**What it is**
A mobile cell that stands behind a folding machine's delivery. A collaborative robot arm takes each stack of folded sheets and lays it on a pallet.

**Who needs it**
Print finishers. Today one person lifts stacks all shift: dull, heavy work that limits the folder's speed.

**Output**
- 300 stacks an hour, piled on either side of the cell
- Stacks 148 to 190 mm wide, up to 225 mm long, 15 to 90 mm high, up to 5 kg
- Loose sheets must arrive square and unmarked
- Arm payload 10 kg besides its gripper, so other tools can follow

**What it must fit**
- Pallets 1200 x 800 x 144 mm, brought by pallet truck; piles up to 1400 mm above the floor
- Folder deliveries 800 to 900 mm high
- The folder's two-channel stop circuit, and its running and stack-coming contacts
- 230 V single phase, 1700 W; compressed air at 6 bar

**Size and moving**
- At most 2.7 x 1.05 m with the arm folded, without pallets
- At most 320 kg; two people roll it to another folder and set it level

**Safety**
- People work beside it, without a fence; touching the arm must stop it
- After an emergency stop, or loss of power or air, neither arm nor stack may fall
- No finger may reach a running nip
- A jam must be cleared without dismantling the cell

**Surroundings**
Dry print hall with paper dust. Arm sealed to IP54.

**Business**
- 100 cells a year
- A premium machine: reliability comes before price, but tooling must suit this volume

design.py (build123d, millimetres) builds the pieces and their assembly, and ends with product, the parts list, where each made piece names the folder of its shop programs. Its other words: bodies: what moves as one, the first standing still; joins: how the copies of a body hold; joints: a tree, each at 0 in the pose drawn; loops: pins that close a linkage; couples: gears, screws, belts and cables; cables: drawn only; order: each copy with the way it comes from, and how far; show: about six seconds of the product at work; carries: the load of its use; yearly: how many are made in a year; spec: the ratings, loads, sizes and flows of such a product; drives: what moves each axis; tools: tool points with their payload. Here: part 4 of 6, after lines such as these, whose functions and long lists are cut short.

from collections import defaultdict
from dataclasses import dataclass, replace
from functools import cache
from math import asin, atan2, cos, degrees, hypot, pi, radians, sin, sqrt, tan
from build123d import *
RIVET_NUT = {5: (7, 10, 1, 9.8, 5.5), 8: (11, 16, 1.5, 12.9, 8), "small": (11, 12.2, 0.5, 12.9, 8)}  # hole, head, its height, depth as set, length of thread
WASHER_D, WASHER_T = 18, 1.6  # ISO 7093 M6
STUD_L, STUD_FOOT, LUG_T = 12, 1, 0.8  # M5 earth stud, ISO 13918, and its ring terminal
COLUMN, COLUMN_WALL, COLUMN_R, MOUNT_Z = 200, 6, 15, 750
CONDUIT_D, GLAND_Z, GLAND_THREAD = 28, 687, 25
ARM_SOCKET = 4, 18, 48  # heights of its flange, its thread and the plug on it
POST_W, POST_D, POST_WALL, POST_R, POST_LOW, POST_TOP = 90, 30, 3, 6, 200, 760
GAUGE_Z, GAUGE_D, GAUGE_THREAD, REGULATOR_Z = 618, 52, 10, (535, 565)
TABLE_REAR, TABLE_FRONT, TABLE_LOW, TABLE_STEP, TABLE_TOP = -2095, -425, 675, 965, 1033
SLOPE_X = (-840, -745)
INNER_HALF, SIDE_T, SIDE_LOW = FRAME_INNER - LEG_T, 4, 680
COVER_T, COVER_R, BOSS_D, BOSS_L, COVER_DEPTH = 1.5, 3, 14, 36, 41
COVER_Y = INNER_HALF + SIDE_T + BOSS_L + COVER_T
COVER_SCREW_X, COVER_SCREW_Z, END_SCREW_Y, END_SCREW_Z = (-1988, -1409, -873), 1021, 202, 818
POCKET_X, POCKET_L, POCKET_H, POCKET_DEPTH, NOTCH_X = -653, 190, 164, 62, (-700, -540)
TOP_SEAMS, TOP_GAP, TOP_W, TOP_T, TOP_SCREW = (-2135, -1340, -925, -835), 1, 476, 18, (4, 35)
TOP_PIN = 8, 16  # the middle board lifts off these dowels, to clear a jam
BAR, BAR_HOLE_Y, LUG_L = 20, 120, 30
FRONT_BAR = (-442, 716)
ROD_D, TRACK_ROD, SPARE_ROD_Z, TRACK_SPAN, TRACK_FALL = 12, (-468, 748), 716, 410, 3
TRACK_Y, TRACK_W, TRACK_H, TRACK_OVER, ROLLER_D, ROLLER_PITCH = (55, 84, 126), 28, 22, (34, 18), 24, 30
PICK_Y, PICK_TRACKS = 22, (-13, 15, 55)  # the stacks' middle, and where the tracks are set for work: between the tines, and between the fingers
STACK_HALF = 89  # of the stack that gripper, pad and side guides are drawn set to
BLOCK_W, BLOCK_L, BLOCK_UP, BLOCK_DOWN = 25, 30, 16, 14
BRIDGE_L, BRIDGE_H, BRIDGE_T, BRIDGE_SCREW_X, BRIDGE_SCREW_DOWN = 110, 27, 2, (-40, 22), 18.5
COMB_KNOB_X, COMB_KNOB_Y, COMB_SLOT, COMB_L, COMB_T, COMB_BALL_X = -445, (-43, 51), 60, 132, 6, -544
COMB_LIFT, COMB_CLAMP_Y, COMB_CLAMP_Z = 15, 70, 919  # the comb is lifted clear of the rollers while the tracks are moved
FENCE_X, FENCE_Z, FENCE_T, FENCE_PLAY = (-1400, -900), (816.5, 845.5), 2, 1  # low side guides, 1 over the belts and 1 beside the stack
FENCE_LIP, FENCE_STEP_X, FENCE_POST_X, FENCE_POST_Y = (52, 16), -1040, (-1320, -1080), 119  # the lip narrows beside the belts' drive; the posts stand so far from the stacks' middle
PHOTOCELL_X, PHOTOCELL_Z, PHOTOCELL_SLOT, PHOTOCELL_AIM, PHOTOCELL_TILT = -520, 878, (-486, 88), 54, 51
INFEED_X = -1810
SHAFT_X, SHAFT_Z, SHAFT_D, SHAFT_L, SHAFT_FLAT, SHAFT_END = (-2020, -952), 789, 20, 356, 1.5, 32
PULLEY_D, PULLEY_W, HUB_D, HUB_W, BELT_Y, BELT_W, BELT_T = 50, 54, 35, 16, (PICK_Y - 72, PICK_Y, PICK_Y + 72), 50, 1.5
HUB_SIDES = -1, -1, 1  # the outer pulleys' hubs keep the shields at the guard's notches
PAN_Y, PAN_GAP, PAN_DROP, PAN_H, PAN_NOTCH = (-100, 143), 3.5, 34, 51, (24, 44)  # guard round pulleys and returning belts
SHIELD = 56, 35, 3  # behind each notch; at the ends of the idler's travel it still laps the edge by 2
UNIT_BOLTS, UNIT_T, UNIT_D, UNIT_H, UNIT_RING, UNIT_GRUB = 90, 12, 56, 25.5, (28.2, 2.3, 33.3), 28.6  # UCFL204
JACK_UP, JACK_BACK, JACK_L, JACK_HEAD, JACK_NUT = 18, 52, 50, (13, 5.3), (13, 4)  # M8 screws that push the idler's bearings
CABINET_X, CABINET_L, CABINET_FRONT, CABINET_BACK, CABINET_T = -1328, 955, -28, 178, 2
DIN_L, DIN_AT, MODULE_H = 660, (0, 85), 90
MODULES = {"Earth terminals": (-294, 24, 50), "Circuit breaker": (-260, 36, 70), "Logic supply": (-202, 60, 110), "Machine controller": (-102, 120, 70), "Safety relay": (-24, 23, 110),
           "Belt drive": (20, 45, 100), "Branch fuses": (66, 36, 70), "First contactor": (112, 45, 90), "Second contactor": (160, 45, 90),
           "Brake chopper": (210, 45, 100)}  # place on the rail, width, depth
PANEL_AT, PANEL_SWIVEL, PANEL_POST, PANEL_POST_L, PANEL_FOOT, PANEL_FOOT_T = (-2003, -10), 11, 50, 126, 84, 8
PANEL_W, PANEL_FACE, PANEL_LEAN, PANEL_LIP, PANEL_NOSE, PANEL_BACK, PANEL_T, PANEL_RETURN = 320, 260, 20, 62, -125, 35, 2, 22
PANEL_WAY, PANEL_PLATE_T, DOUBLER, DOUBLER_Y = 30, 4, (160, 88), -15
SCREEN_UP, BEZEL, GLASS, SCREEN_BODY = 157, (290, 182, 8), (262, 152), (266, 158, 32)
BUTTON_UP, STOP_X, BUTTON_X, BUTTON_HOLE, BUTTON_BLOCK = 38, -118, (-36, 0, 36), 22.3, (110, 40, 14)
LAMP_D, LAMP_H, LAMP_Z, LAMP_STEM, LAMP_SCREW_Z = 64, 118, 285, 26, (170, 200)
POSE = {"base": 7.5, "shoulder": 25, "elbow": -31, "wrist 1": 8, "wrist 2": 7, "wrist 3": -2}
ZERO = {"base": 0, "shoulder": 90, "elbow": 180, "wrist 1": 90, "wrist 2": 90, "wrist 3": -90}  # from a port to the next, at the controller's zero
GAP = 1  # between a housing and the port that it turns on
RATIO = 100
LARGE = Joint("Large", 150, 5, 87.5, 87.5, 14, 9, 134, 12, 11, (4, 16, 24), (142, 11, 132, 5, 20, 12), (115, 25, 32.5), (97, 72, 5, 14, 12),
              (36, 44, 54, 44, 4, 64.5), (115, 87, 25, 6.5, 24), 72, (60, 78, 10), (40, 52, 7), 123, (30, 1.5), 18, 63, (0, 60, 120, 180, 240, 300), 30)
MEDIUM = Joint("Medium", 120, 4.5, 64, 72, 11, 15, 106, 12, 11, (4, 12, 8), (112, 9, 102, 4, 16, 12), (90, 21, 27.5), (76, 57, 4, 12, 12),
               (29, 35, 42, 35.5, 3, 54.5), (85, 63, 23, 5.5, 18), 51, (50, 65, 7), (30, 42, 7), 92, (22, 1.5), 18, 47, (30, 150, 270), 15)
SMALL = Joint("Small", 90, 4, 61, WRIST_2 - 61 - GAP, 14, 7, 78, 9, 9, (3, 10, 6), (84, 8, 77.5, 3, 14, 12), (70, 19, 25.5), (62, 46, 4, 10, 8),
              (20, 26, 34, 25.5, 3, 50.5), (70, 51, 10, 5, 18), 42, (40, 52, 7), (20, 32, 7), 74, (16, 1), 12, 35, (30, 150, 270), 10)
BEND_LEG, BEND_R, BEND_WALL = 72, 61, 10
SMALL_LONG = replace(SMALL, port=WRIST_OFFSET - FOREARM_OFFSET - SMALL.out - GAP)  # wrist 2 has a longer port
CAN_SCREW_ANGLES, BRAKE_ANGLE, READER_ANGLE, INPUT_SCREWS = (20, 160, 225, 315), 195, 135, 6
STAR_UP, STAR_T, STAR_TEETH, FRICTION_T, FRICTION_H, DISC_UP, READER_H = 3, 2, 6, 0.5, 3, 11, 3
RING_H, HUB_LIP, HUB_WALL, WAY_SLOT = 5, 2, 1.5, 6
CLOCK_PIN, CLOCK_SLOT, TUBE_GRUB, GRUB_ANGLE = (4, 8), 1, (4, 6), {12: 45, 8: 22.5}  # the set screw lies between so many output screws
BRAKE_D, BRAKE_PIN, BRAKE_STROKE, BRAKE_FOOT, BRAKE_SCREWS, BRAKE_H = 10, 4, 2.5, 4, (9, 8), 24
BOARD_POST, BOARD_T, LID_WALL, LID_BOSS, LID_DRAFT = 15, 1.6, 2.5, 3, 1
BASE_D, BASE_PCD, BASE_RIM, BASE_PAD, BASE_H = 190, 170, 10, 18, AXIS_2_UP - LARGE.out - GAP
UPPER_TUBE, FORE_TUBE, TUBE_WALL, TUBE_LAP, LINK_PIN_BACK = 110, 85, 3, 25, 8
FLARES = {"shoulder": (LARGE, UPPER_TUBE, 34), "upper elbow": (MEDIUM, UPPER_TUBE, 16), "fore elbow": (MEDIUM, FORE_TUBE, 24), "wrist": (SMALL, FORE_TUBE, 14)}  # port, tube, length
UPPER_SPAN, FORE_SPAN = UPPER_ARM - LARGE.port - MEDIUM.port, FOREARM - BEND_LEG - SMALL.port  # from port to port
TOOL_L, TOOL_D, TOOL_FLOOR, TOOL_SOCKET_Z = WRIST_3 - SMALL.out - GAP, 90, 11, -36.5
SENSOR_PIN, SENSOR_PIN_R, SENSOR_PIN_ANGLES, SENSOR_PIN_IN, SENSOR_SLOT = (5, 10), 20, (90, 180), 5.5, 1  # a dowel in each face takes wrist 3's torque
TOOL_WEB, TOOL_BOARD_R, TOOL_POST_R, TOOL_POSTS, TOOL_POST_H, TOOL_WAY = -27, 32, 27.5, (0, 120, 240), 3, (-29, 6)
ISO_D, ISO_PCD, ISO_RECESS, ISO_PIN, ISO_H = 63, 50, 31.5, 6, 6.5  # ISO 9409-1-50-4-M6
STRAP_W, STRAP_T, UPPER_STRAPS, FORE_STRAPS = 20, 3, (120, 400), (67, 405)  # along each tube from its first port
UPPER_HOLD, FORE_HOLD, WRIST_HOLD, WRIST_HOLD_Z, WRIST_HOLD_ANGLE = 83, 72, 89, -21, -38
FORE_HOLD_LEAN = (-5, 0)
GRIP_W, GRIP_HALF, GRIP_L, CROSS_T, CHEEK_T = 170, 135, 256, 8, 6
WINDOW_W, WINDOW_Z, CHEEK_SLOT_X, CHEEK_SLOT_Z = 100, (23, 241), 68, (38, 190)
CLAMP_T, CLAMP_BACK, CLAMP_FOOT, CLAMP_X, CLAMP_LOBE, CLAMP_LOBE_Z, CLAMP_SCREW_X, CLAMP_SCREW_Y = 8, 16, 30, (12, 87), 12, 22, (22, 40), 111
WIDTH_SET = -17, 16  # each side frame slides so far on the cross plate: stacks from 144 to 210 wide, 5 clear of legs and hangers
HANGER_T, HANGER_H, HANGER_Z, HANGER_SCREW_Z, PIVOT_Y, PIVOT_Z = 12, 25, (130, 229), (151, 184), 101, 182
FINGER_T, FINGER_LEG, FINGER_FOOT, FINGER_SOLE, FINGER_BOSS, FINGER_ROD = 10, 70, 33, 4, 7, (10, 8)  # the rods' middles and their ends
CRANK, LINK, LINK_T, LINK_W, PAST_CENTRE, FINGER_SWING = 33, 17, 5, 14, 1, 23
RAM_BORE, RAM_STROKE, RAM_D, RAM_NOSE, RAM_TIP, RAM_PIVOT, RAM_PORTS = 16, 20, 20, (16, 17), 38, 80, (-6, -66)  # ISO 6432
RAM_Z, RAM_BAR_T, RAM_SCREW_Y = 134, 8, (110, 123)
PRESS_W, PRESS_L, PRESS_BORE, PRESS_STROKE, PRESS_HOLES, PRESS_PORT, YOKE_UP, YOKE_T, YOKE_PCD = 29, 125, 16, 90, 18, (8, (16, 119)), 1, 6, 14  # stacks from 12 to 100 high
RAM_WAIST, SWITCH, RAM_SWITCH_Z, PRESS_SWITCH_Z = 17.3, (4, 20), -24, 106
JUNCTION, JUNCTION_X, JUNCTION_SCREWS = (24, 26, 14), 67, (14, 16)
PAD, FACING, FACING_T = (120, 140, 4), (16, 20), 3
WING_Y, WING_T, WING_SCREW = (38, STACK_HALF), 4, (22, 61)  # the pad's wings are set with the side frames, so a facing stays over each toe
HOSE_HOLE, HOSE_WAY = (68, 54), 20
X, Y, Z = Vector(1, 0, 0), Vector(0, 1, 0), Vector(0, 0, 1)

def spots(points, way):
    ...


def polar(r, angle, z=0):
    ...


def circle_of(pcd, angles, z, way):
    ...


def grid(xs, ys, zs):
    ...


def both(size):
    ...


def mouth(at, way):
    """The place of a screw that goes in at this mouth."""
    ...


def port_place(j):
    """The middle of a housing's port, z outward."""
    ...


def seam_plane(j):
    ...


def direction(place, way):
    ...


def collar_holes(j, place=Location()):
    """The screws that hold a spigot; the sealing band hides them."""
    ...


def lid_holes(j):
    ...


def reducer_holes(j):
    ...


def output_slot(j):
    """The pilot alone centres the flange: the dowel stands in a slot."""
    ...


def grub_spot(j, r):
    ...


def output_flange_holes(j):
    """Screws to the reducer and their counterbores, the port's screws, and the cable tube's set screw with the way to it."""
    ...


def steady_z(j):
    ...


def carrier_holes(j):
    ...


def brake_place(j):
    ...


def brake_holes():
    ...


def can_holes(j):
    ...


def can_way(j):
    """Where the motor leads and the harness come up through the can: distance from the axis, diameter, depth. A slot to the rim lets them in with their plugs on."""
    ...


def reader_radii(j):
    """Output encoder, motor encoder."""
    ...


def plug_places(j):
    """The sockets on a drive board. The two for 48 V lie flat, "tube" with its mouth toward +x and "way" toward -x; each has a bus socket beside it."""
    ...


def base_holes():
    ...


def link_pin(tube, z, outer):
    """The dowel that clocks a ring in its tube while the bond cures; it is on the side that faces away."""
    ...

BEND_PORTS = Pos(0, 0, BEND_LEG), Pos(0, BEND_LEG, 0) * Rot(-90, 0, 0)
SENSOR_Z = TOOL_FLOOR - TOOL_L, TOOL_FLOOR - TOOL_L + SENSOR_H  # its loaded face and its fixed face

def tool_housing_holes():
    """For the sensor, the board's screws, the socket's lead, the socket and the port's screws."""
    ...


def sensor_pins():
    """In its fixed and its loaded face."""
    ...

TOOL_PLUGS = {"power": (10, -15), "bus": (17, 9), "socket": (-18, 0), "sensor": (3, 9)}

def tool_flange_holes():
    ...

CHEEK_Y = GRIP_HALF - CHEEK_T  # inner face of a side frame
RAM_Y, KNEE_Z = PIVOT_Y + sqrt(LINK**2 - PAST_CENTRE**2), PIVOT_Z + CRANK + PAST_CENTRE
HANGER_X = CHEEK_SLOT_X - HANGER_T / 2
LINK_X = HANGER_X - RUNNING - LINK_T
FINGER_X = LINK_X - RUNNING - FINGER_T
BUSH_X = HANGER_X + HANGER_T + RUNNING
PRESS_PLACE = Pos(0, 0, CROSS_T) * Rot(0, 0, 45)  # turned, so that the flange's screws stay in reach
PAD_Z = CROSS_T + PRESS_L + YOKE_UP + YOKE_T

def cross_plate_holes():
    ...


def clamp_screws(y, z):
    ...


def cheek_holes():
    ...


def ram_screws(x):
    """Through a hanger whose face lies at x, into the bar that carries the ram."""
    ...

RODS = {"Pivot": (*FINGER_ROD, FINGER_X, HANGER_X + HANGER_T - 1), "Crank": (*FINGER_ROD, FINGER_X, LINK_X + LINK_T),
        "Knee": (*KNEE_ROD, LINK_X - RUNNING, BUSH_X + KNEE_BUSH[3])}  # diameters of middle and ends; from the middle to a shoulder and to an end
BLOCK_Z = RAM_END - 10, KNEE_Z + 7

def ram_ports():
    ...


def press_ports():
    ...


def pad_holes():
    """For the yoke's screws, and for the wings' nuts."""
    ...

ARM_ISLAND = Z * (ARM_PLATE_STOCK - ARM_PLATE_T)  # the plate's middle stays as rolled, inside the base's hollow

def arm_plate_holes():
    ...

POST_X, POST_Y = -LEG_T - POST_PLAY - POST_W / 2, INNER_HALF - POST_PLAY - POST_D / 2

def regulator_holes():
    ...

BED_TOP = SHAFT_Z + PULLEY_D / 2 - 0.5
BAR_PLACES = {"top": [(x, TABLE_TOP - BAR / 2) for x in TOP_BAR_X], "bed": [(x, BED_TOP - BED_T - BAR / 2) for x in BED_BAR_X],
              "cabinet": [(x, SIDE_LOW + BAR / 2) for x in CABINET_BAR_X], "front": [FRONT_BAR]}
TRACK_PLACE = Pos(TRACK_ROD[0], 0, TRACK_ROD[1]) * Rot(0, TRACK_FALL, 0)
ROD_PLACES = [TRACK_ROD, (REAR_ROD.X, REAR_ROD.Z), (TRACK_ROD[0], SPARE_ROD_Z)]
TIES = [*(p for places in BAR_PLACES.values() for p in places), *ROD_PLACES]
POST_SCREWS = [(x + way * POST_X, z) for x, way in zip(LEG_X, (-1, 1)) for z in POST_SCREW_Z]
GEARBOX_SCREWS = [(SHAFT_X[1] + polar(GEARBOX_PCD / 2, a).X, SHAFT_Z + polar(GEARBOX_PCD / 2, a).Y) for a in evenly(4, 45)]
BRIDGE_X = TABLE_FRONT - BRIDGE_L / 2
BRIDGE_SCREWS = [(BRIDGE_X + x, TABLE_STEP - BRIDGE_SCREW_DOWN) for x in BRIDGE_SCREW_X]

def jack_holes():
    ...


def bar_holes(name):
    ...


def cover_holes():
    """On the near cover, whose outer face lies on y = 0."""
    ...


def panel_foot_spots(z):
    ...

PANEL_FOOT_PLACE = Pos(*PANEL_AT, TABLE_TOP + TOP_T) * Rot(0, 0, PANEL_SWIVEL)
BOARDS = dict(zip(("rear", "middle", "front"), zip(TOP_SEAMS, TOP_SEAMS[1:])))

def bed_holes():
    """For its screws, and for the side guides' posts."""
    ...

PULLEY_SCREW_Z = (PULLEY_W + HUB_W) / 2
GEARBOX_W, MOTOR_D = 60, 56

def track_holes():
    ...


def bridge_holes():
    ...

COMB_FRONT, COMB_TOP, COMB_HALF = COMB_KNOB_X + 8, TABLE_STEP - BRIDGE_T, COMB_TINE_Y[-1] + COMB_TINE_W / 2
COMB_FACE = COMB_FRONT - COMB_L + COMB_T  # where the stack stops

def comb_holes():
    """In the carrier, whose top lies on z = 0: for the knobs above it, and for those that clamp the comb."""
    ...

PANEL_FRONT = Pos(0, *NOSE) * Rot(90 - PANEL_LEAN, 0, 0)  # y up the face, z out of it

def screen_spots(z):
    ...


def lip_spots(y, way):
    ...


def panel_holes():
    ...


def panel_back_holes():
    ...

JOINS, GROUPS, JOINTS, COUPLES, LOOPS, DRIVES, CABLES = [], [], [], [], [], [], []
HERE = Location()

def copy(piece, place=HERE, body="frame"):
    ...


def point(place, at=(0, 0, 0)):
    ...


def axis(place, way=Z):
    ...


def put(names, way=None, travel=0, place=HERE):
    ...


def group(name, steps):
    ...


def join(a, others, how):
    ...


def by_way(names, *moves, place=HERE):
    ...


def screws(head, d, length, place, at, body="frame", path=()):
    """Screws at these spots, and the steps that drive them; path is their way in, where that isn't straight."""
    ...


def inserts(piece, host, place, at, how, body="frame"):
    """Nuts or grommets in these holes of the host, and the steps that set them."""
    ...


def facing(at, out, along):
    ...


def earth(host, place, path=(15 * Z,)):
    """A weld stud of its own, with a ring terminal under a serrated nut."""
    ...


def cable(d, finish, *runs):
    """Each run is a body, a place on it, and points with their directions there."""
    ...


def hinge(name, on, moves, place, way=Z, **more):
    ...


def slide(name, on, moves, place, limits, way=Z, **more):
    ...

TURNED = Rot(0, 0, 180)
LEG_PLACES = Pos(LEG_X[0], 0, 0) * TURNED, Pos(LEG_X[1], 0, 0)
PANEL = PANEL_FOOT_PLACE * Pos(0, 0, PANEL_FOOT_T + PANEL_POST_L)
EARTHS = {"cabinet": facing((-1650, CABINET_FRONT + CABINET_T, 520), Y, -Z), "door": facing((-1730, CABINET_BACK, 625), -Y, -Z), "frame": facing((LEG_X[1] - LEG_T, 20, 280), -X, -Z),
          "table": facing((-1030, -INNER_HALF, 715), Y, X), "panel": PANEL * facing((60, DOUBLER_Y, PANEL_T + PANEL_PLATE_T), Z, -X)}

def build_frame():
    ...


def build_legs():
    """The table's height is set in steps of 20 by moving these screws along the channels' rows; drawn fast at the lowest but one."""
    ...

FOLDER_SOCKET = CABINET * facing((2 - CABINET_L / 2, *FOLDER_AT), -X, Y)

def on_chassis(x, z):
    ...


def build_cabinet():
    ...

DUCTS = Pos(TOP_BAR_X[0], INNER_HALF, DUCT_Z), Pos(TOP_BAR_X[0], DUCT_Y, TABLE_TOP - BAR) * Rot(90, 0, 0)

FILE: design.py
def build_top():
    shell, post, foot = copy("Panel shell", PANEL), copy("Panel post", PANEL * Pos(0, 0, -PANEL_POST_L)), copy("Panel foot", PANEL_FOOT_PLACE)
    cheeks, doubler = [copy("Panel cheek", PANEL * Pos(x, 0, 0)) for x in both((PANEL_W - PANEL_T) / 2)], copy("Panel doubler", PANEL * Pos(0, 0, PANEL_T))
    join(shell, [post, doubler, *cheeks], "weld")
    join(post, foot, "weld")
    face, screen = PANEL * PANEL_FRONT, PANEL * PANEL_FRONT * Pos(0, SCREEN_UP, 0)
    stop, buttons = face * Pos(STOP_X, BUTTON_UP, 0), [face * Pos(x, BUTTON_UP, 0) for x in BUTTON_X]
    lamp = PANEL * Pos(0, PANEL_BACK + PANEL_T + LAMP_STEM / 2, 0)
    back = group("panel back", [put(copy("Panel back", PANEL)), put(copy("Signal lamp", lamp), Y, 20, PANEL), *screws("Button", 4, 10, PANEL, panel_back_holes()[1].spots)])
    display = [copy("Touchscreen", screen), copy("Touchscreen glass", screen * Pos(0, 0, BEZEL[2] - 2))]
    join(*display, "glue")
    panel = group("panel", [
        put(post), put(foot, -Z, 20), put(shell, Z, 20), put(doubler, Z, 20), *inserts("Clinch nut", shell, PANEL, panel_holes().spots, "press"),
        *earth(doubler, EARTHS["panel"], (15 * Z, PANEL_W * X)), put(cheeks[0], -X, 20, PANEL), put(cheeks[1], X, 20, PANEL),
        *inserts("Panel grommet", shell, PANEL, spots([Z * (PANEL_T + PANEL_PLATE_T)], -Z), "snap"),
        put(display, Z, 45, face), *screws("Button", 3, 6, screen, screen_spots(-PANEL_T)),
        put(copy("Button block", face * Pos(0, BUTTON_UP, 0)), Z, 20, face), put([copy("Push button", place * Pos(0, 0, BUTTON_BLOCK[2])) for place in buttons], Z, 35, face),
        put([copy("Stop button", stop), copy("Stop mushroom", stop * Pos(0, 0, 24))], Z, 25, face),
        put([copy("Contact block", place * Pos(0, 0, -PANEL_T)) for place in (stop, *buttons)], -Z, 16, face),
        put(back, Y, 20, PANEL), *screws("Button", 4, 8, PANEL, panel_back_holes()[0].spots + lip_spots(0, Y))])
    steps = []
    for name, (start, end) in BOARDS.items():
        top, bars = copy(f"{name.capitalize()} top", Pos(start, 0, TABLE_TOP)), [Pos(x, 0, z) for x, z in BAR_PLACES["top"] if start < x < end]
        board = [put(top)]
        if name == "middle":
            for k, bar in enumerate(bars, 1):
                rest, pins = copy("Rest bar", bar), [copy("Dowel 8x16", bar * Pos(at - Z * TOP_PIN[1] / 2)) for at, _ in bar_holes("rest")[1].spots]
                join(rest, pins, "press")
                join(top, rest, "rests")
                steps.append(put(group(f"rest {k}", [put(rest), put(pins, Z, 20)]), Z, 40))
            lid = put(top, Z, 20)
            continue
        for bar in bars:
            board += [put(copy("Top bar", bar), -Z, 20), *screws("Wood", *TOP_SCREW, bar, bar_holes("top")[1].spots)]
        if name == "rear":
            under = -TOP_T - PANEL_PLATE_T
            bush = copy("Post bush", PANEL_FOOT_PLACE * mouth(Z * under, Z))
            join(bush, foot, "press")
            board += [put(panel, Z, 20), put(copy("Panel backing", PANEL_FOOT_PLACE * Pos(0, 0, under)), -Z, 20), *screws("Button", 6, 30, PANEL_FOOT_PLACE, panel_foot_spots(under)), put(bush, -Z, 40)]
        steps.append(put(group(f"{name} top", board), Z, 40))
    ducts = [copy("Cable duct", place) for place in DUCTS]
    join(ducts[0], "Side plate-2", "glue")
    join(ducts[1], "Top bar-1", "glue")
    return [*steps, *[step for side in (-1, 1) for step in screws("Button", 6, 16, HERE, wall_spots(BAR_PLACES["top"], side))], put(ducts[0], -Y, 30), put(ducts[1], -Z, 30), lid]


def wall_spots(places, side, y=INNER_HALF + SIDE_T):
    return [(Vector(x, side * y, z), -side * Y) for x, z in places]


GEARBOX = Pos(SHAFT_X[1], -INNER_HALF, SHAFT_Z) * Rot(-90, 0, 0) * TURNED
PHOTOCELL, INFEED = (Pos(x, INNER_HALF, PHOTOCELL_Z) * Rot(0, -PHOTOCELL_TILT, 0) for x in (PHOTOCELL_X, INFEED_X))


def build_shaft(x, body):
    """A shaft with its pulleys and bearings; the front one carries the gear motor, and pulls the loaded run."""
    place = Pos(x, 0, SHAFT_Z) * Rot(-90, 0, 0) * Rot(0, 0, -90)
    shaft = copy("Belt shaft", place, body)
    pulleys = [copy("Belt pulley", place * Pos(0, 0, y) * Rot(180 * (side < 0), 0, 0), body) for y, side in zip(BELT_Y, HUB_SIDES)]
    on_flat = lambda z: screws("Set", 6, 8, place, [(Vector(SHAFT_D / 2 - SHAFT_FLAT + 8, 0, z), -X)], body)
    steps = [put(shaft), put(pulleys, Y, SHAFT_L), *[step for y, side in zip(BELT_Y, HUB_SIDES) for step in on_flat(y + side * PULLEY_SCREW_Z)]]
    bolts = {}
    for side in (-1, 1):
        seat = Pos(x, side * INNER_HALF, SHAFT_Z) * Rot(90 * side, 0, 0) * Rot(0, 0, 90)
        steps.append(put(copy("Shaft shield", Pos(x, PAN_Y[side > 0] - side * (COVER_T + SHIELD[2] / 2), SHAFT_Z)), side * Y, 90))
        if side < 0 and x == SHAFT_X[1]:
            motor = [copy("Gear motor", GEARBOX), copy("Gear motor shaft", place * Pos(0, 0, -INNER_HALF), body)]
            steps += [put(motor, -Y, 90), *on_flat(GEARBOX_W + HUB_W / 2 - INNER_HALF)]
            DRIVES.append({"joint": "belts", "by": motor, "rated": 8, "peak": 16, "speed": 690})
            bolts[side] = screws("Button", 6, 12, HERE, wall_spots(GEARBOX_SCREWS, side))
        else:
            unit = [copy("Flange bearing", seat), copy("Flange bearing ring", seat, body)]
            steps += [put(unit, side * Y, 45), *screws("Set", 6, 5, seat, [(Vector(0, SHAFT_D / 2 + 5, UNIT_GRUB), -Y)], body)]
            bolts[side] = [*screws("Button", 10, 30, HERE, wall_spots([(x, SHAFT_Z + z) for z in both(UNIT_BOLTS / 2)], side)),
                           *[by_way([copy("Lock nut M10", nut)], -30 * side * Y, *([300 * Z] if nut.position.Z > SHAFT_Z else [-25 * Z, -1300 * X]))
                             for nut in (seat * Pos(u, 0, UNIT_T) for u in both(UNIT_BOLTS / 2))]]
    hinge("belts" if x == SHAFT_X[1] else "idler", "frame", body, place)
    return group(body, steps), pulleys, bolts


def track_range(k):
    """Until it meets the wall or a neighbour; those on its near side have gone first."""
    ends = [-INNER_HALF + (k + 0.5) * TRACK_W, TRACK_Y[k + 1] - TRACK_W if k + 1 < len(TRACK_Y) else INNER_HALF - TRACK_W / 2]
    return [y - TRACK_Y[k] for y in ends]


def build_tracks():
    rods, blocks, steps = [copy("Cross rod", Pos(x, 0, z)) for x, z in ROD_PLACES], [], []
    for k, y in enumerate(TRACK_Y):
        track, front = f"track {k + 1}", TRACK_PLACE * Pos(0, y, 0)
        place, knob = front * Pos(0, 0, BLOCK_UP), copy("Track knob", front * mouth(Vector(ROD_D / 2 + 12, 0, 0), -X), track)
        blocks += [copy("Track block", front * Pos(x, 0, 0), track) for x in (0, -TRACK_SPAN)]
        rollers = copy("Track rollers", place, track)
        steps += [put([copy("Track channel", place, track), rollers], Z, 20, place), *screws("Button", 4, 10, place, track_holes().spots, track), put(knob, X, 20, front)]
        first = {"comb lift": COMB_LIFT} | {f"track {n + 1}": track_range(n)[0] for n in range(k)}
        slide(track, "frame", track, front, track_range(k), Y, holds_by=[knob, rods[0]], after=first)
    return [group("tracks", [put(rods[:2]), put(blocks, Y, 2 * INNER_HALF), *steps]), rods[2]]


BRIDGE = Pos(BRIDGE_X, 0, TABLE_STEP)
AIR = LEG_PLACES[1] * Pos(POST_X - POST_W / 2 - RIVET_NUT[5][2], -POST_Y, 0)
GAUGE = LEG_PLACES[1] * mouth(Vector(POST_X, -POST_Y - POST_D / 2, GAUGE_Z), Y)


def build_bridge():
    under, face = Pos(0, 0, COMB_TOP), Pos(COMB_FACE, 0, 0)
    bridge, knobs = copy("Bridge", BRIDGE), [copy("Comb knob", Pos(COMB_KNOB_X, y, TABLE_STEP) * Rot(0, 0, angle), "comb") for y, angle in zip(COMB_KNOB_Y, (-30, 60))]
    comb, clamps = copy("Stop comb", face, "tines"), [copy("Track knob", under * mouth(at - way * COMB_T, way), "comb") for at, way in comb_holes()[1].spots]
    slide("comb", "frame", "comb", under * Pos(COMB_KNOB_X, 0, 0), [-COMB_SLOT, 0], X, holds_by=[knobs[0], bridge])
    slide("comb lift", "comb", "tines", face * Pos(0, 0, COMB_CLAMP_Z), [0, COMB_LIFT], holds_by=[clamps[0], comb])
    stop = group("stop", [put(copy("Comb carrier", under, "comb")), put(comb, X, 20), put(clamps, X, 20)])
    return group("bridge", [
        put(bridge), put([copy("Guard bar", BRIDGE * Pos(at - X * BRIDGE_T)) for at, _ in bridge_holes()[1].spots], -Z, 30),
        *screws("Button", 5, 8, BRIDGE, bridge_holes()[1].spots), put(stop, -Z, 20),
        put([*knobs, copy("Ball knob", under * Pos(COMB_BALL_X, 0, 0), "comb")], Z, 15), put([copy("Bridge bar", Pos(x, 0, z)) for x, z in BRIDGE_SCREWS], -Z, 30)])


def build_guides(bed):
    """They stand on posts on the bed, and bring each stack to the gripper's middle. Their screws are under the middle board."""
    steps = [put([copy("Standoff M6x30", bed * Pos(at)) for at, _ in bed_holes()[1].spots], Z, 10)]
    for name, side in (("near", -1), ("far", 1)):
        body, place = f"{name} guide", Pos(0, PICK_Y + side * (STACK_HALF + FENCE_PLAY), 0)
        guide, seats = copy(f"{name.capitalize()} side guide", place, body), grid(FENCE_POST_X, [PICK_Y + side * FENCE_POST_Y], FENCE_Z[1:])
        washers, setting = [copy("Washer M6", Pos(at)) for at in seats], screws("Button", 6, 12, Pos(0, 0, WASHER_T), spots(seats, -Z))
        slide(body, "frame", body, Pos(seats[0]), list(WIDTH_SET), side * Y, holds_by=[washers[0], guide])
        steps += [put(guide, Z, 220), put(washers, Z, 10), *setting]
    return steps


def build_table():
    plates = [copy("Side plate", Pos(0, y, 0)) for y in (-INNER_HALF - SIDE_T, INNER_HALF)]
    walls, jacks = [], []
    for plate, side in zip(plates, (-1, 1)):
        lugs = [copy("Cover lug", Pos(x, side * (INNER_HALF + SIDE_T), END_SCREW_Z) * Rot(90 - 90 * side, 0, 0))
                for x in (TABLE_REAR + COVER_T + BAR / 2, TABLE_FRONT - COVER_T - BAR / 2)]
        lugs += [copy("Cover boss", mouth(*spot)) for spot in wall_spots([(x, COVER_SCREW_Z) for x in COVER_SCREW_X], side)]
        jack = Pos(SHAFT_X[0] + JACK_BACK, side * INNER_HALF, SHAFT_Z) * Rot(90 + 90 * side, 0, 0)
        jack_block, thread = copy("Jack block", jack), jack * mouth(*jack_holes().spots[0])
        jacks += [copy("Jack screw", thread * Pos(0, 0, UNIT_D / 2 + JACK_L - JACK_BACK - BAR / 2)), copy("Thin nut M8", thread)]
        join(plate, [*lugs, jack_block], "weld")
        walls.append(group(f"wall {side}", [put(plate), put(lugs, side * Y, 20), put(jack_block, -side * Y, 20), *(earth(plate, EARTHS["table"]) if side < 0 else [])]))
    bed, bars, guard = Pos(0, 0, BED_TOP), [copy("Bed bar", Pos(x, 0, z)) for x, z in BAR_PLACES["bed"]], copy("Belt guard", Pos(0, 0, SHAFT_Z - PAN_DROP))
    join(guard, bars, "weld")
    bed_group = group("bed", [put(guard), put(bars, Z, 30)])
    (idler, idling, idler_bolts), (drive, driving, drive_bolts) = (build_shaft(x, body) for x, body in zip(SHAFT_X, ("idler shaft", "drive shaft")))
    belts = [copy("Belt", Pos(sum(SHAFT_X) / 2, y, SHAFT_Z)) for y in BELT_Y]  # each is threaded round its pulleys and spliced there
    COUPLES.extend({"follows": "idler", "drive": "belts", "between": [a, b], "belt": belt} for a, b, belt in zip(idling, driving, belts))
    bar, ties = copy("Front bar", Pos(FRONT_BAR[0], 0, FRONT_BAR[1])), [p for p in TIES if p not in BAR_PLACES["top"]]
    tracks, spare = build_tracks()
    steps = [put(walls[0], -Y, 30), *screws("Button", 8, 20, HERE, wall_spots(POST_SCREWS, -1)), by_way([build_cabinet()], 80 * Z, 420 * Y),
             put(copy("Bridging plug", FOLDER_SOCKET), -X, 20),
             put(bed_group, Z, 300), put(drive, Z, 320), put(idler, Z, 320), put(tracks, Z, 320), put([bar, spare], Y, 30),
             *screws("Button", 6, 16, HERE, wall_spots(ties, -1)), *drive_bolts[-1], *idler_bolts[-1],
             put(copy("Belt bed", bed), Z, 240), *screws("Countersunk", 6, 16, bed, bed_holes()[0].spots), {"put": belts, "in_place": "threaded"},
             put(walls[1], Y, 30), *screws("Button", 8, 20, HERE, wall_spots(POST_SCREWS, 1)), *screws("Button", 6, 16, HERE, wall_spots(ties, 1)), *drive_bolts[1], *idler_bolts[1],
             *[put(group(f"jack {k}", [put(jacks[k]), put(jacks[k + 1], -X, JACK_L)]), X, JACK_L) for k in (0, 2)],
             put([copy("Photocell", place) for place in (PHOTOCELL, INFEED)], Z, 120), *screws("Button", 5, 12, HERE, wall_spots([(x, PHOTOCELL_Z) for x in (PHOTOCELL_X, INFEED_X)], 1)),
             *build_guides(bed), put(build_bridge(), Z, 180), *screws("Button", 6, 16, HERE, wall_spots(BRIDGE_SCREWS, -1) + wall_spots(BRIDGE_SCREWS, 1)), *build_top()]
    fall = degrees(atan2(TABLE_TOP - TABLE_STEP, SLOPE_X[1] - SLOPE_X[0]))
    for name, side in (("Near cover", -1), ("Far cover", 1)):
        place = Pos(0, side * COVER_Y, 0)
        cover, pocket = copy(name, place), copy("Side pocket", Pos(POCKET_X, side * (COVER_Y + POCKET_DEPTH), TABLE_STEP - POCKET_H / 2) * Rot(90 * side, 0, 0))
        cap = copy("Slope cap", Pos(SLOPE_X[0], side * (COVER_Y - (COVER_DEPTH + COVER_T) / 2), TABLE_TOP) * Rot(0, fall, 0))
        join(cover, [pocket, cap], "weld")
        holes = [(Vector(at.X, -side * at.Y, at.Z), Vector(way.X, -side * way.Y, 0)) for h in cover_holes() for at, way in h.spots]
        steps += [put(group(name.lower(), [put(cover), put(pocket, side * Y, 20), put(cap, -side * Y, 50)]), side * Y, 60), *screws("Button", 6, 10, place, holes)]
    regulator = [copy("Filter regulator", AIR), copy("Regulator knob", AIR)]
    join(*regulator, "press")  # the knob is pulled up to turn it and pushed down to lock it
    return [*steps, put(copy("Pressure gauge", GAUGE), -Y, 20), put(copy("Gauge fitting", GAUGE * Pos(0, 0, -POST_WALL) * Rot(180, 0, 0)), Y, 40),
            put(regulator, -X, 30), *screws("Button", 5, 14, AIR, regulator_holes().spots)]


# ---------------------------------------------------------------- arm
BACK = Pos(0, 0, -GAP)


def turn(name):
    return Rot(0, 0, ZERO[name] + POSE[name])


def by_its_port(j, place):
    return place * port_place(j).inverse()


BASE = Pos(0, 0, MOUNT_Z)
BASE_PORT = BASE * Pos(0, 0, BASE_H)
HOUSING_1 = BASE_PORT * Pos(0, 0, GAP) * turn("base")
HOUSING_2 = HOUSING_1 * port_place(LARGE) * Pos(0, 0, GAP) * turn("shoulder")
UPPER = HOUSING_2 * port_place(LARGE)
UPPER_END = UPPER * Pos(0, 0, UPPER_SPAN) * Rot(0, 180, 0)
HOUSING_3 = by_its_port(MEDIUM, UPPER_END)
BEND = HOUSING_3 * turn("elbow") * BACK * BEND_PORTS[0].inverse()
FORE = BEND * BEND_PORTS[1]
FORE_END = FORE * Pos(0, 0, FORE_SPAN) * Rot(180, 0, 0)
HOUSING_4 = by_its_port(SMALL, FORE_END)
HOUSING_5 = by_its_port(SMALL_LONG, HOUSING_4 * turn("wrist 1") * BACK)
HOUSING_6 = by_its_port(SMALL, HOUSING_5 * turn("wrist 2") * BACK)
TOOL = HOUSING_6 * turn("wrist 3") * BACK
GRIPPER = TOOL * Pos(0, 0, -TOOL_L) * Rot(180, 0, 0)
RATING = {"Large": (216, 330, 120), "Medium": (108, 150, 180), "Small": (48, 56, 180)}  # rated and peak N m, degrees a second
HARNESS = {"Large": (4, 2.5), "Medium": (4, 2.5), "Small": (2.6, 2)}  # what feeds each size: cores of 4 or 1.5 square mm, and the bus pair
PHASE = {"Large": 3.2, "Medium": 2.6, "Small": 1.8}  # 2.5, 1.5 and 0.75 square mm
CORES = (-1, "red plastic"), (1, "black plastic"), (0, "grey plastic")  # side in the bundle: 48 V, return, bus
POLES = 2.5  # from the middle of a power socket to each core


def harness_down(j, side):
    """One core from a drive board, down through the can, to the middle of the port."""
    (way, d, _), top, (core, bus) = can_way(j), j.board_z + BOARD_T, HARNESS[j.name]
    x, y = side * (core + bus + 0.2) / 2, way + d / 2 - (1.3 + bus / 2 if not side else 0.32 * d)
    (u, v), (p, q) = plug_places(j)["way"], plug_places(j)["way bus"]
    v_pole = v + POLES * (-side if j is MEDIUM else side)  # the elbow's inlet has its plus outward
    start = [((u + 5, v_pole, top + 3), -X), ((u - 20, v_pole, top + 3), -X), ((u - 25 + 2 * side, (v + y) / 2 - 2, top + 9), (0.3, 1, 0.4))] if side else [((p, q, top + 8), (0.3, 0.1, 1))]
    return [*start, ((x - 4, y - 2, top + 9 + 3 * (not side)), (1, 0.5, -0.6)), ((x, y, top - 2), -Z), ((x, y, j.ledge + 2), -Z), ((x, j.port - 4, j.out), Y)]


def in_tube(j, side, z):
    core = HARNESS[j.name][0]
    return side * (core / 2 + 0.1), core * (0.2 if side else -0.55), z


def harness_through(j, side):
    """One core from the output flange, up the cable tube, to the drive board."""
    top, (u, v), (p, q) = j.board_z + BOARD_T, plug_places(j)["tube"], plug_places(j)["tube bus"]
    end = ([((10 + 2 * side, -7 + 2 * side, top + 12), (1, -1, 0)), ((u + 26 + 2 * side, v + 5, top + 8), (0, -1, -0.6)), *[((u + run, v + POLES * side, top + 3), -X) for run in (20, -5)]] if side else
           [((p / 2, q / 2, top + 14), (p, q, 0)), ((p, q, top + 8), -Z)])
    return [(in_tube(j, side, j.back), Z), (in_tube(j, side, top - 2), Z), *end]


def backward(marks):
    return [(at, -Vector(way)) for at, way in marks[::-1]]

def build_joint(name, j, housing, place, port, case, other, case_moves=False):
    """A joint module in the housing at place; its output flange stands in that port, on the other body."""
    size, rotor, brake, flange = j.name, f"{name} rotor", f"{name} brake", port * Pos(0, 0, GAP)
    plate, board_place = place * Pos(0, 0, j.plate_top), place * Pos(0, 0, j.board_z)
    of = lambda piece, at=place, body=case: copy(f"{size} {piece}", at, body)
    down = lambda names, travel=20: put(names, Z, travel, place)
    up = lambda names, travel=20: put(names, -Z, travel, place)
    reducer = [of("reducer case"), of("reducer output", flange, other), of("wave generator", place, rotor)]
    carrier, magnets, can, stator = of("rotor carrier", place, rotor), of("rotor", place, rotor), of("motor can"), [of("stator"), of("windings")]
    bearing = [of("bearing outer ring", place * Pos(0, 0, j.ledge)), of("bearing inner ring", place * Pos(0, 0, j.ledge), rotor)]
    star, friction, disc = of("brake star", plate * Pos(0, 0, STAR_UP), rotor), of("friction ring", plate * Pos(0, 0, STAR_UP), rotor), of("code disc", plate, rotor)
    output, tube = of("output flange", flange, other), of("cable tube", flange * Pos(0, 0, j.back + 1), other)
    hub, pin = of("encoder hub", flange, other), copy("Dowel 4x8", flange * Pos(output_slot(j).at - Z * CLOCK_PIN[1] / 2), other)
    steady = [of("steady outer ring", place * Pos(0, 0, steady_z(j)), rotor), of("steady inner ring", flange * Pos(0, 0, steady_z(j)), other)]
    magnet, board = of("encoder ring", flange * Pos(0, 0, j.encoder_z - RING_H), other), of("drive board", board_place)
    readers = [copy(piece, board_place * Rot(0, 0, READER_ANGLE) * Pos(r, 0, 0), case) for piece, r in zip(("Magnetic reader", "Optical reader"), reader_radii(j))]
    solenoid = [copy("Brake solenoid", place * brake_place(j), case), copy("Brake pin", place * brake_place(j), brake)]
    shell, gasket, way_bush = copy(housing, place, case), of("lid gasket", place * Location(seam_plane(j))), of("way bush", plate * Pos(0, can_way(j)[0], 0))
    bushes = [of("tube bush", flange * end, other) for end in (Pos(0, 0, j.back) * Rot(180, 0, 0), Pos(0, 0, j.encoder_z))]
    for a, b, how in ((magnets, carrier, "glue"), (stator[0], can, "glue"), (bearing[0], can, "glue"), (bearing[1], carrier, "glue"), (disc, carrier, "glue"),
                      (friction, carrier, "glue"), (friction, star, "press"), (hub, [tube, steady[1], magnet], "glue"), (steady[0], carrier, "press"), (pin, reducer[1], "glue"),
                      (board, readers, "solder"), (gasket, shell, "glue"),
                      (way_bush, can, "press"), (bushes[0], output, "press"), (bushes[1], tube, "press")):
        join(a, b, how)
    posts = lambda piece, z: [copy(piece, place * Pos(polar(j.post_r, a, z)), case) for a in j.post_angles]
    gear = group(f"{name} gear", [put(reducer), up(pin), down(carrier), *screws("Cap", j.shaft[4], 10, place, carrier_holes(j).spots, rotor), down(magnets, 60)])
    motor = group(f"{name} motor", [put(can), up(bearing, 50), up(stator, 45), down(way_bush)])
    spindle = group(f"{name} tube", [put(tube), down(hub), down(steady), down(magnet)])  # it draws out upward once its set screw is slack
    module = group(name, [
        put(shell), up(gear, j.top), *screws("Cap", *j.flange[3:5], place, reducer_holes(j).spots, case),
        down(motor, j.top - j.stack_z), *screws("Cap", 3, 20 if j.bearing[2] > 7 else 16, place, can_holes(j)[0].spots, case),
        down(friction), down(star), down(disc), down(solenoid, 40), *screws("Cap", 3, 8, place * brake_place(j), brake_holes().spots, case),
        up(output), *screws("Cap", *j.output[2:4], flange, output_flange_holes(j)[0].spots, other), down(spindle, j.top + 20),
        *screws("Set", *TUBE_GRUB, flange, grub_spot(j, j.tube[0] / 2 + TUBE_GRUB[1]), other, [direction(flange, polar(j.od / 2, GRUB_ANGLE[j.output[4]]))]), up(bushes[0]), down(bushes[1]),
        down(posts(f"Standoff M3x{BOARD_POST}", j.plate_top)), down(group(f"{name} board", [put(board), up(readers)]), 50),
        down(posts(f"Standoff M3x{j.lid_post}", j.board_z + BOARD_T)), down(gasket, 50), down(of("lid"), 50), *screws("Button", 3, 8, place, lid_holes(j).spots, case)])
    limit = 160 if name == "elbow" else 360  # the cell's program keeps within the slack of the gripper's conduit
    hinge(name, *((other, case) if case_moves else (case, other)), place, range=[-limit - POSE[name], limit - POSE[name]])
    hinge(rotor, case, rotor, place)
    slide(brake, case, brake, place * brake_place(j), [0, BRAKE_STROKE])
    COUPLES.append({"follows": rotor, "drive": name, "ratio": RATIO if case_moves else -RATIO, "between": reducer[:0:-1], "unit": True})
    rated, peak, speed = RATING[size]
    DRIVES.extend([{"joint": name, "by": [stator[0], magnets], "rated": rated, "peak": peak, "speed": speed, "brake": True},
                   {"joint": brake, "by": solenoid, "rated": 4, "peak": 4, "speed": 100}])
    lead, top = PHASE[size], j.board_z + BOARD_T
    y = can_way(j)[0] - j.way / 2 + 2 + 0.8 * lead
    (plug_x, plug_y), brake_plug = plug_places(j)["motor"], plug_places(j)["brake"]
    for k in (-1, 0, 1):  # the three phases
        x, high = (lead + 0.1) * k, top + min(j.lid_post, 16) + 3
        cable(lead, "orange plastic", (case, place, [((x, y - 2, j.ledge - 2), (0, 0.5, 1)), ((x, y, j.plate_top), Z), ((x, y + 1, top), Z),
                                                     ((13 + x, y - 8 + x, high), (1, -1, 0)), ((plug_x, plug_y + 8 * k, high - 2), (0.3, -1, -0.2))]))
    for k in (-1, 1):
        cable(1.2, "blue plastic", (case, place * brake_place(j), [((k, BRAKE_D / 2, 21), Y)]), (case, place, [((brake_plug[0] - k, brake_plug[1], top + 6), (1, -1, -0.3))]))
    return module, copy(f"{size} slide ring", port, other)


def fasten(j, port, body):
    """The screws round a port, and the band over them."""
    band = copy(f"{j.name} band", port * Pos(0, 0, -j.band), body)
    return [*screws("Countersunk", *j.radial[:2], port, collar_holes(j).spots, body), {"put": [band], "in_place": "opened"}]  # endless, and stretched over the housing


def build_link(name, first, span, d, ends, body, holders):
    places = first, first * Pos(0, 0, span) * Rot(0, 180, 0)
    rings = [copy(f"{end.capitalize()} ring", place, body) for end, place in zip(ends, places)]
    tube = copy(name, first * Pos(0, 0, FLARES[ends[0]][2]), body)
    pins = [copy("Dowel 4x8", place * mouth(at + way * 0.1, -way), body) for end, place in zip(ends, places) for at, way in link_pin(d, FLARES[end][2] + LINK_PIN_BACK, True).spots]
    clips = [copy(name.replace("tube", "holder"), place, body) for place in holders]
    join(tube, rings, "glue")
    join(tube, pins, "press")
    join(tube, clips, "clamp")
    return group(name.lower(), [put(tube), *[put(clip, -Z, 120, place) for clip, place in zip(clips, places)], *[put(ring_, -Z, 35, place) for ring_, place in zip(rings, places)],
                                put(pins, -Y, 12, first)])


def build_arm():
    base = copy("Arm base", BASE)
    pins = [copy("Dowel 8x16", BASE * Pos(at - Z * 8)) for at, _ in arm_plate_holes()[1].spots]
    join("Arm plate-1", pins, "press")
    blank = copy("Rim plug", BASE * mouth(*base_holes()[-1].spots[0]))
    join(base, blank, "press")
    steps = [put(pins, Z, 20), put(copy("Base plug", BASE * Pos(ARM_ISLAND)), Z, 20), put(base, Z, 60), *screws("Button", 8, 30, BASE, base_holes()[0].spots), put(blank, X, 12)]
    for name, j, place, port, case, other in (("base", LARGE, HOUSING_1, BASE_PORT, "shoulder link", "frame"),
                                              ("shoulder", LARGE, HOUSING_2, HOUSING_1 * port_place(LARGE), "upper arm", "shoulder link")):
        module, ring_ = build_joint(name, j, "Large housing", place, port, case, other, True)
        steps += [put(ring_, Z, 10, port), put(module, Z, 25, port), *fasten(j, port, other)]
    return [*steps, put(build_outer_arm(), Z, 25, UPPER), *fasten(LARGE, UPPER, "upper arm")]


def build_outer_arm():
    """From the upper arm to the gripper, built on the bench."""
    upper = build_link("Upper arm tube", UPPER, UPPER_SPAN, UPPER_TUBE, ("shoulder", "upper elbow"), "upper arm", UPPER_HOLDERS)
    elbow, ring_ = build_joint("elbow", MEDIUM, "Medium housing", HOUSING_3, BEND * BEND_PORTS[0], "upper arm", "forearm")
    steps = [put(upper), put(elbow, -Z, 25, UPPER_END), *fasten(MEDIUM, UPPER_END, "upper arm"),
             put(ring_, -Z, 25, BEND), put(copy("Elbow bend", BEND, "forearm"), -Z, 25, BEND), *fasten(MEDIUM, BEND * BEND_PORTS[0], "forearm")]
    fore = build_link("Forearm tube", FORE, FORE_SPAN, FORE_TUBE, ("fore elbow", "wrist"), "forearm", FORE_HOLDERS)
    steps += [put(fore, Z, 25, FORE), *fasten(MEDIUM, FORE, "forearm")]
    ports = FORE_END, HOUSING_5 * port_place(SMALL_LONG), HOUSING_6 * port_place(SMALL), TOOL
    links = "forearm", "wrist 1 link", "wrist 2 link", "tool"
    for k, (housing, place) in enumerate((("Small housing", HOUSING_4), ("Wrist 2 housing", HOUSING_5), ("Small housing", HOUSING_6))):
        module, ring_ = build_joint(f"wrist {k + 1}", SMALL, housing, place, ports[k + 1], links[k], links[k + 1])
        steps += [put(module, -Z, 20, ports[k]), *fasten(SMALL, ports[k], links[k]), put(ring_, -Z, 20, place)]
    shell, holder = copy("Tool housing", TOOL, "tool"), copy("Wrist holder", WRIST_HOLDER, "tool")
    join(shell, holder, "clamp")
    of, (sensor, posts, *_) = lambda piece, at=HERE: copy(piece, TOOL * at, "tool"), tool_housing_holes()
    cell, pins = of("Force sensor"), [of("Dowel 5x10", mouth(at + way * SENSOR_PIN_IN, way)) for at, way in sensor_pins().spots]
    join(cell, pins, "press")
    head = group("tool head", [
        put(shell), put(group("force sensor", [put(cell), put(pins[0], Z, 10, TOOL), put(pins[1], -Z, 10, TOOL)]), -Z, 20, TOOL), *screws("Countersunk", 4, 10, TOOL, sensor.spots, "tool"),
        put([of("Board spacer", Pos(at)) for at, _ in posts.spots], Z, 35, TOOL), put(copy("Tool board", TOOL_BOARD, "tool"), Z, 35, TOOL),
        *screws("Button", 3, 8, TOOL_BOARD, circle_of(2 * TOOL_POST_R, TOOL_POSTS, BOARD_T, -Z), "tool"),
        put(of("Tool flange"), -Z, 20, TOOL), *screws("Countersunk", 4, 10, TOOL, tool_flange_holes()[2].spots, "tool")])
    steps += [put(head, -Z, 20, TOOL), *fasten(SMALL, TOOL, "tool"), put(holder, -Z, TOOL_L, TOOL),
              *[put(copy(piece, TOOL_SOCKET, "tool"), Z, 15, TOOL_SOCKET) for piece in ("Tool socket", "Tool plug")]]
    return group("outer arm", steps + build_gripper())


UPPER_HOLDERS = [UPPER * Pos(0, 0, z) * TURNED for z in UPPER_STRAPS]
FORE_HOLDERS = [FORE * Pos(0, 0, z) * Rot(0, 0, 180 + lean) for z, lean in zip(FORE_STRAPS, FORE_HOLD_LEAN)]
WRIST_HOLDER = TOOL * Pos(0, 0, WRIST_HOLD_Z) * Rot(0, 0, WRIST_HOLD_ANGLE)
TOOL_BOARD, TOOL_SOCKET = TOOL * Pos(0, 0, TOOL_WEB + TOOL_POST_H), TOOL * facing((-TOOL_D / 2, 0, TOOL_SOCKET_Z), -X, -Y)
SIDES = GRIPPER, GRIPPER * TURNED
PRESS_ELBOWS = [GRIPPER * PRESS_PLACE * facing(at, -way, X) for at, way in press_ports().spots]
RAMS = [side * Pos(0, RAM_Y, RAM_Z) for side in SIDES]
RAM_ELBOWS = [[ram * facing(at, -way, (0, -1, -2)) for at, way in ram_ports().spots] for ram in RAMS]


def build_jaw(k, side, ram, elbows):
    """Two fingers on their pivot, with the toggle and the ram that swing them."""
    wall, fingers, knee, links = f"side {k}", f"fingers {k}", f"knee {k}", f"links {k}"
    pivot, joint = side * Pos(0, PIVOT_Y, PIVOT_Z), side * Pos(0, RAM_Y, KNEE_Z)
    crank, across = pivot * Pos(0, 0, CRANK), lambda names, way, travel=30: put(names, way, travel, side)
    tines = [copy("Finger", pivot * Pos(x, 0, 0), fingers) for x in (-FINGER_X - FINGER_T, FINGER_X)]
    *rods, pin = (copy(f"{name} rod", place * Rot(0, 90, 0), body) for name, place, body in zip(RODS, (pivot, crank, joint), (fingers, fingers, knee)))
    pair = [copy("Toggle link", crank * Rot(degrees(asin(PAST_CENTRE / LINK)), 0, 0) * Pos(x, 0, 0), links) for x in (-LINK_X - LINK_T, LINK_X)]
    hangers = [copy("Finger hanger", side * Pos(x, 0, 0), wall) for x in both(CHEEK_SLOT_X)]
    cylinder, switch = [copy("Ram barrel", ram, wall), copy("Ram rod", ram, knee)], copy("Ram switch", ram * Pos(0, 0, RAM_SWITCH_Z), wall)
    bushes = [copy("Knee bush", joint * mouth(way * BUSH_X, -way), knee) for way in (-X, X)]
    for tine in tines:
        join(tine, rods, "press")
    join(pin, bushes, "press")
    join(cylinder[0], switch, "clamp")
    slide(f"grip {k}", wall, knee, joint, [-RAM_STROKE, 0])
    hinge(links, knee, links, joint, X, range=[-85, 1])
    hinge(fingers, wall, fingers, pivot, X, range=[-FINGER_SWING - 1, 1])
    LOOPS.append({"between": [links, fingers], "at": point(crank), "axis": axis(side, X)})
    DRIVES.append({"joint": f"grip {k}", "by": cylinder, "rated": 121, "peak": 121, "speed": 200})
    drive = group(f"ram {k}", [
        put(copy("Ram bar", side, wall)), across(cylinder, -Z, 70), across(copy("Nose nut", ram * Pos(0, 0, RAM_BAR_T), wall), Z, 60),
        across(copy("Thin nut M6", side * Pos(0, RAM_Y, BLOCK_Z[0] - 3), knee), Z), across(copy("Knee block", side * Pos(0, RAM_Y, 0), knee), Z),
        across([copy("Air elbow", place, wall) for place in elbows], X), across(switch, -X), across(pin, X, 2 * BUSH_X)])
    claw = group(f"claw {k}", [put(rods), across(tines[0], -X), across(tines[1], X)])
    return group(f"jaw {k}", [put(drive), across(claw, -Y), across(pair[0], -X), across(pair[1], X), across(hangers[0], -X), across(hangers[1], X),
                              *screws("Button", 4, 20, side, ram_screws(HANGER_X + HANGER_T) + ram_screws(-HANGER_X - HANGER_T), wall), across(bushes[0], -X), across(bushes[1], X)])


def build_wing(k, side):
    body, place = f"wing {k}", side * Pos(0, 0, PAD_Z + PAD[2])
    wing = copy("Pad wing", place, body)
    facings = [copy("Pad facing", place * Pos(x, WING_Y[1] - FACING[1] / 2, WING_T), body) for x in both(FINGER_X + FINGER_T / 2)]
    join(wing, facings, "glue")
    setting = screws("Button", 4, 10, place, spots(grid(both(WING_SCREW[0]), WING_SCREW[1:], [WING_T]), -Z), "pad")
    slide(body, "pad", body, place * Pos(0, WING_SCREW[1], 0), list(WIDTH_SET), Y, holds_by=[setting[0]["put"][0], wing])
    return [put(group(body, [put(wing), put(facings, Z, 10, side)]), Z, 20, side), *setting]


def build_gripper():
    pin, plate = copy("Dowel 6x12", GRIPPER * Pos(ISO_PCD / 2, 0, -6), "tool"), copy("Cross plate", GRIPPER, "tool")
    join("Tool flange-1", pin, "press")
    out = lambda names, travel=20: put(names, Z, travel, GRIPPER)
    press, pad = [copy("Hold down cylinder", GRIPPER * PRESS_PLACE, "tool"), copy("Hold down yoke", GRIPPER * PRESS_PLACE, "pad")], GRIPPER * Pos(0, 0, PAD_Z)
    sole, switch = copy("Hold down pad", pad, "pad"), copy("Hold down switch", GRIPPER * PRESS_PLACE, "tool")
    join(press[0], switch, "clamp")
    bolts, _, feet, box = cross_plate_holes()
    back = group("cross plate", [put(plate), out(press), *screws("Countersunk", 4, 16, GRIPPER, feet.spots, "tool"), put(switch, -Y, 10, GRIPPER * PRESS_PLACE),
                                 out(copy("Switch junction", GRIPPER * Pos(JUNCTION_X, 0, CROSS_T), "tool")), *screws("Button", 3, 12, GRIPPER, box.spots, "tool"),
                                 *inserts("Hose grommet", plate, GRIPPER, spots([(*HOSE_HOLE, 0)], Z), "snap", "tool")])
    steps = [out(pin), out(back), *screws("Countersunk", 6, 16, GRIPPER, bolts.spots, "tool"),
             put([copy(name, place, "tool") for name, place in zip(("Check valve", "Air branch"), PRESS_ELBOWS)], Z, 10, PRESS_ELBOWS[0]),
             out(group("pad", [put(sole), *inserts("Clinch nut", sole, pad, pad_holes()[1].spots, "press", "pad")])), *screws("Countersunk", 3, 10, pad, pad_holes()[0].spots, "pad")]
    slide("hold down", "tool", "pad", GRIPPER, [0, PRESS_STROKE])
    DRIVES.append({"joint": "hold down", "by": press, "rated": 121, "peak": 121, "speed": 200})
    for k, (side, ram, elbows) in enumerate(zip(SIDES, RAMS, RAM_ELBOWS), 1):
        wall, cheek = f"side {k}", side * Pos(0, CHEEK_Y, 0)
        clamps = [copy(name, side * Pos(0, GRIP_HALF, 0), wall) for name in ("Left clamp", "Right clamp")]
        frame = group(f"cheek {k}", [put(copy("Gripper cheek", cheek, wall)), put(clamps, Y, 40, side), *screws("Button", 5, 12, cheek, cheek_holes().spots, wall)])
        setting = screws("Cap", 6, 16, side, spots(clamp_screws(CLAMP_SCREW_Y, CROSS_T), -Z), wall)
        slide(f"width {k}", "tool", wall, side * Pos(0, CLAMP_SCREW_Y, 0), list(WIDTH_SET), Y, holds_by=[setting[0]["put"][0], plate])
        seats = spots(grid(both(CHEEK_SLOT_X), [GRIP_HALF], HANGER_SCREW_Z), -Y)
        steps += [put(frame, Y, 40, side), *setting, put(build_jaw(k, side, ram, elbows), Z, GRIP_L, side), put([copy("Washer M6", side * mouth(*seat), wall) for seat in seats], Y, 10, side),
                  *screws("Button", 6, 16, side, [(at - way * WASHER_T, way) for at, way in seats], wall), *build_wing(k, side)]
    return steps


STEPS = [*build_frame(), *build_legs(), *build_table(), *build_arm()]


# Supply, 230 V 10 A: power socket, two-pole main switch, circuit breaker C10 with 30 mA residual current trip, then arm controller and logic supply.
# Earth: power socket to the earth terminals; from there to both supplies, and to a stud each on cabinet, door, frame, table and panel.
# Rail 48 V, limited to 20 A: arm controller, both contactors in series, brake chopper, arm cable, base socket, and from drive board to drive board, with the bus pair.
#   That gives any one joint its peak torque at full speed (19 A on the large ones); the controller shares it out when several move.
#   The cores are 4 square mm up to the elbow, and 1.5 behind the elbow board's 15 A fuse.
#   Each drive board feeds its own motor (orange leads) and, behind a 1 A fuse, its logic, both encoder readers and its brake solenoid (blue leads).
#   Each phase's shunt is read by an amplifier of its own, 40 mV an ampere (100 in the wrists); a TVS array guards the bus at every socket.
#   The tool board makes 24 V 0.6 A for the tool socket and 3.3 V for the force sensor. The three cylinder switches reach its inputs by junction and tool plug.
# Rail 24 V 20 A: logic supply to the branch fuses. 15 A: through both contactors to the belt drive (gear motor, 7 A rated and 14 A peak).
#   4 A: machine controller, with valve block, fan, lamp and touchscreen; the push buttons go to the touchscreen's inputs. 2 A: safety relay.
# Stop, category 1: the stop button has its own two-channel cable to the safety relay. The instant contacts make the arm controller brake the arm with its motors,
#   into the chopper, and vent the dump valve. After 0.5 s the delayed contacts drop both contactors, whose mirror contacts must close before a reset; the brake pins rise into their stars.
#   Without air or power the stack stays clamped: the check valve in the hold-down cylinder's port keeps its 121 N, and the toggles keep the fingers under it.
#   At a friction of 0.3 on two faces that holds 73 N along the sheets; a stack of 5 kg on edge asks 49 N. The valve's button lets it go by hand.
# Folder socket: the folder's stop buttons reach the safety relay's second input on two channels, and its hand-on contacts take the cell's own button into the folder's stop circuit (yellow).
#   The machine controller closes a ready contact, without which the folder's feeder stops, and reads the folder's running and stack-coming contacts (grey).
# Contact: the controller stops the arm on the force sensor and on the motor currents, which two processors on each drive board read; either cuts its gates and its brake.
# Air, 6 bar: filter regulator to gauge and dump valve, valve block, then six tubes in the conduit to both ends of the three gripper cylinders.
#   The tube that draws the pad back also opens the check valve, by a branch.
def on_frame(*marks):
    return "frame", HERE, marks


def lay_arm_cables():
    for side, finish in CORES:
        size = lambda j: HARNESS[j.name][not side]
        down, through = lambda j: harness_down(j, side), lambda j: harness_through(j, side)
        cable(size(LARGE), finish, ("frame", BASE * Pos(ARM_ISLAND), [(in_tube(LARGE, side, ARM_SOCKET[2]), Z)]), ("shoulder link", HOUSING_1, through(LARGE)[1:]))
        cable(size(LARGE), finish, ("shoulder link", HOUSING_1, down(LARGE)), ("upper arm", HOUSING_2, through(LARGE)[1:]))
        cable(size(MEDIUM), finish, ("upper arm", HOUSING_2, down(LARGE)), ("upper arm", HOUSING_3, backward(down(MEDIUM))))
        cable(size(SMALL), finish, ("upper arm", HOUSING_3, backward(through(MEDIUM)[1:])), ("forearm", BEND, [((3 * side, 0, BEND_R), -Z), ((3 * side, BEND_R, 0), Y)]),
              ("forearm", HOUSING_4, backward(down(SMALL))))
        cable(size(SMALL), finish, ("forearm", HOUSING_4, backward(through(SMALL)[1:])), ("wrist 1 link", HOUSING_5, backward(down(SMALL_LONG))))
        cable(size(SMALL), finish, ("wrist 1 link", HOUSING_5, backward(through(SMALL)[1:])), ("wrist 2 link", HOUSING_6, backward(down(SMALL))))
        (x, y), high = TOOL_PLUGS["power" if side else "bus"], SMALL.back + GAP - TOOL_WEB - TOOL_POST_H
        end = [((x - 20, y + POLES * side, 5), (1, -1, 0)), ((x + 5, y + POLES * side, 5), X)] if side else [((x, y, BOARD_T + 8), (x, y, 0))]
        cable(size(SMALL), finish, ("wrist 2 link", HOUSING_6, backward(through(SMALL)[1:])), ("tool", TOOL_BOARD, [(in_tube(SMALL, side, high), -Z), *end]))
    (x, y), (u, v), low = TOOL_PLUGS["socket"], TOOL_PLUGS["sensor"], TOOL_SOCKET_Z - TOOL_WEB - TOOL_POST_H
    cable(3, "grey plastic", ("tool", TOOL_BOARD, [((x, y, BOARD_T + 8), -X), ((TOOL_WAY[0], 0, 0), -Z), ((TOOL_WAY[0], 0, low + 4), -Z), ((9 - TOOL_D / 2, 0, low), -X)]))
    cable(2, "grey plastic", ("tool", TOOL, [((0, 0, SENSOR_Z[1]), Z)]), ("tool", TOOL_BOARD, [((0, 0, BOARD_T + 2), Z), ((u, v, BOARD_T + 8), (u, v, 0))]))


def lay_conduit():
    held = lambda body, place, reach, way=Z: (body, place, [((reach, 0, 0), way)])
    cable(CONDUIT_D, "black plastic", on_frame(((COLUMN / 2 + 4, 0, GLAND_Z), X), ((186, 54, 735), (0.3, 0.7, 0.7))),
          ("shoulder link", HERE, [((129, 200, 914), (-0.55, 0.35, 0.75))]), ("upper arm", HERE, [((24, 212, 1018), (-0.85, -0.1, 0.5))]),
          *[held("upper arm", place, UPPER_HOLD) for place in UPPER_HOLDERS],
          ("upper arm", HERE, [((-485, 84, 1288), (-0.05, -0.55, 0.8)), ((-471, -27, 1336), (0, -1, -0.05))]), ("forearm", HERE, [((-530, -125, 1272), (-0.9, -0.1, -0.4))]),
          *[held("forearm", place, FORE_HOLD) for place in FORE_HOLDERS],
          ("forearm", HERE, [((-1170, -132, 1228), (-0.8, -0.3, 0.5))]),
          ("wrist 2 link", HERE, [((-1213, -143, 1310), (0, 0.3, 1)), ((-1184, -54, 1378), (0.3, 1, 0.1)), ((-1166, 52, 1350), (0, 0.7, -0.7))]),
          ("tool", WRIST_HOLDER, [((WRIST_HOLD, 0, 22), -Z), ((WRIST_HOLD, 0, -STRAP_W / 2 - 8), -Z)]))


def terminal(name, side=1, x=0, y=22):
    """A terminal on top of a rail module (side 1) or under it (-1)."""
    return Vector(point(on_chassis(*DIN_AT), (MODULES[name][0] + x, y, side * MODULE_H / 2)))


def to_lug(name):
    return "frame", EARTHS[name], [((17, 0, STUD_FOOT + 2), -X)]


FRONT_END, REAR_END = CABINET_X + CABINET_L / 2 - 3, CABINET_X - CABINET_L / 2 + 3
EARTH_WIRE = "#9bb82e plastic"
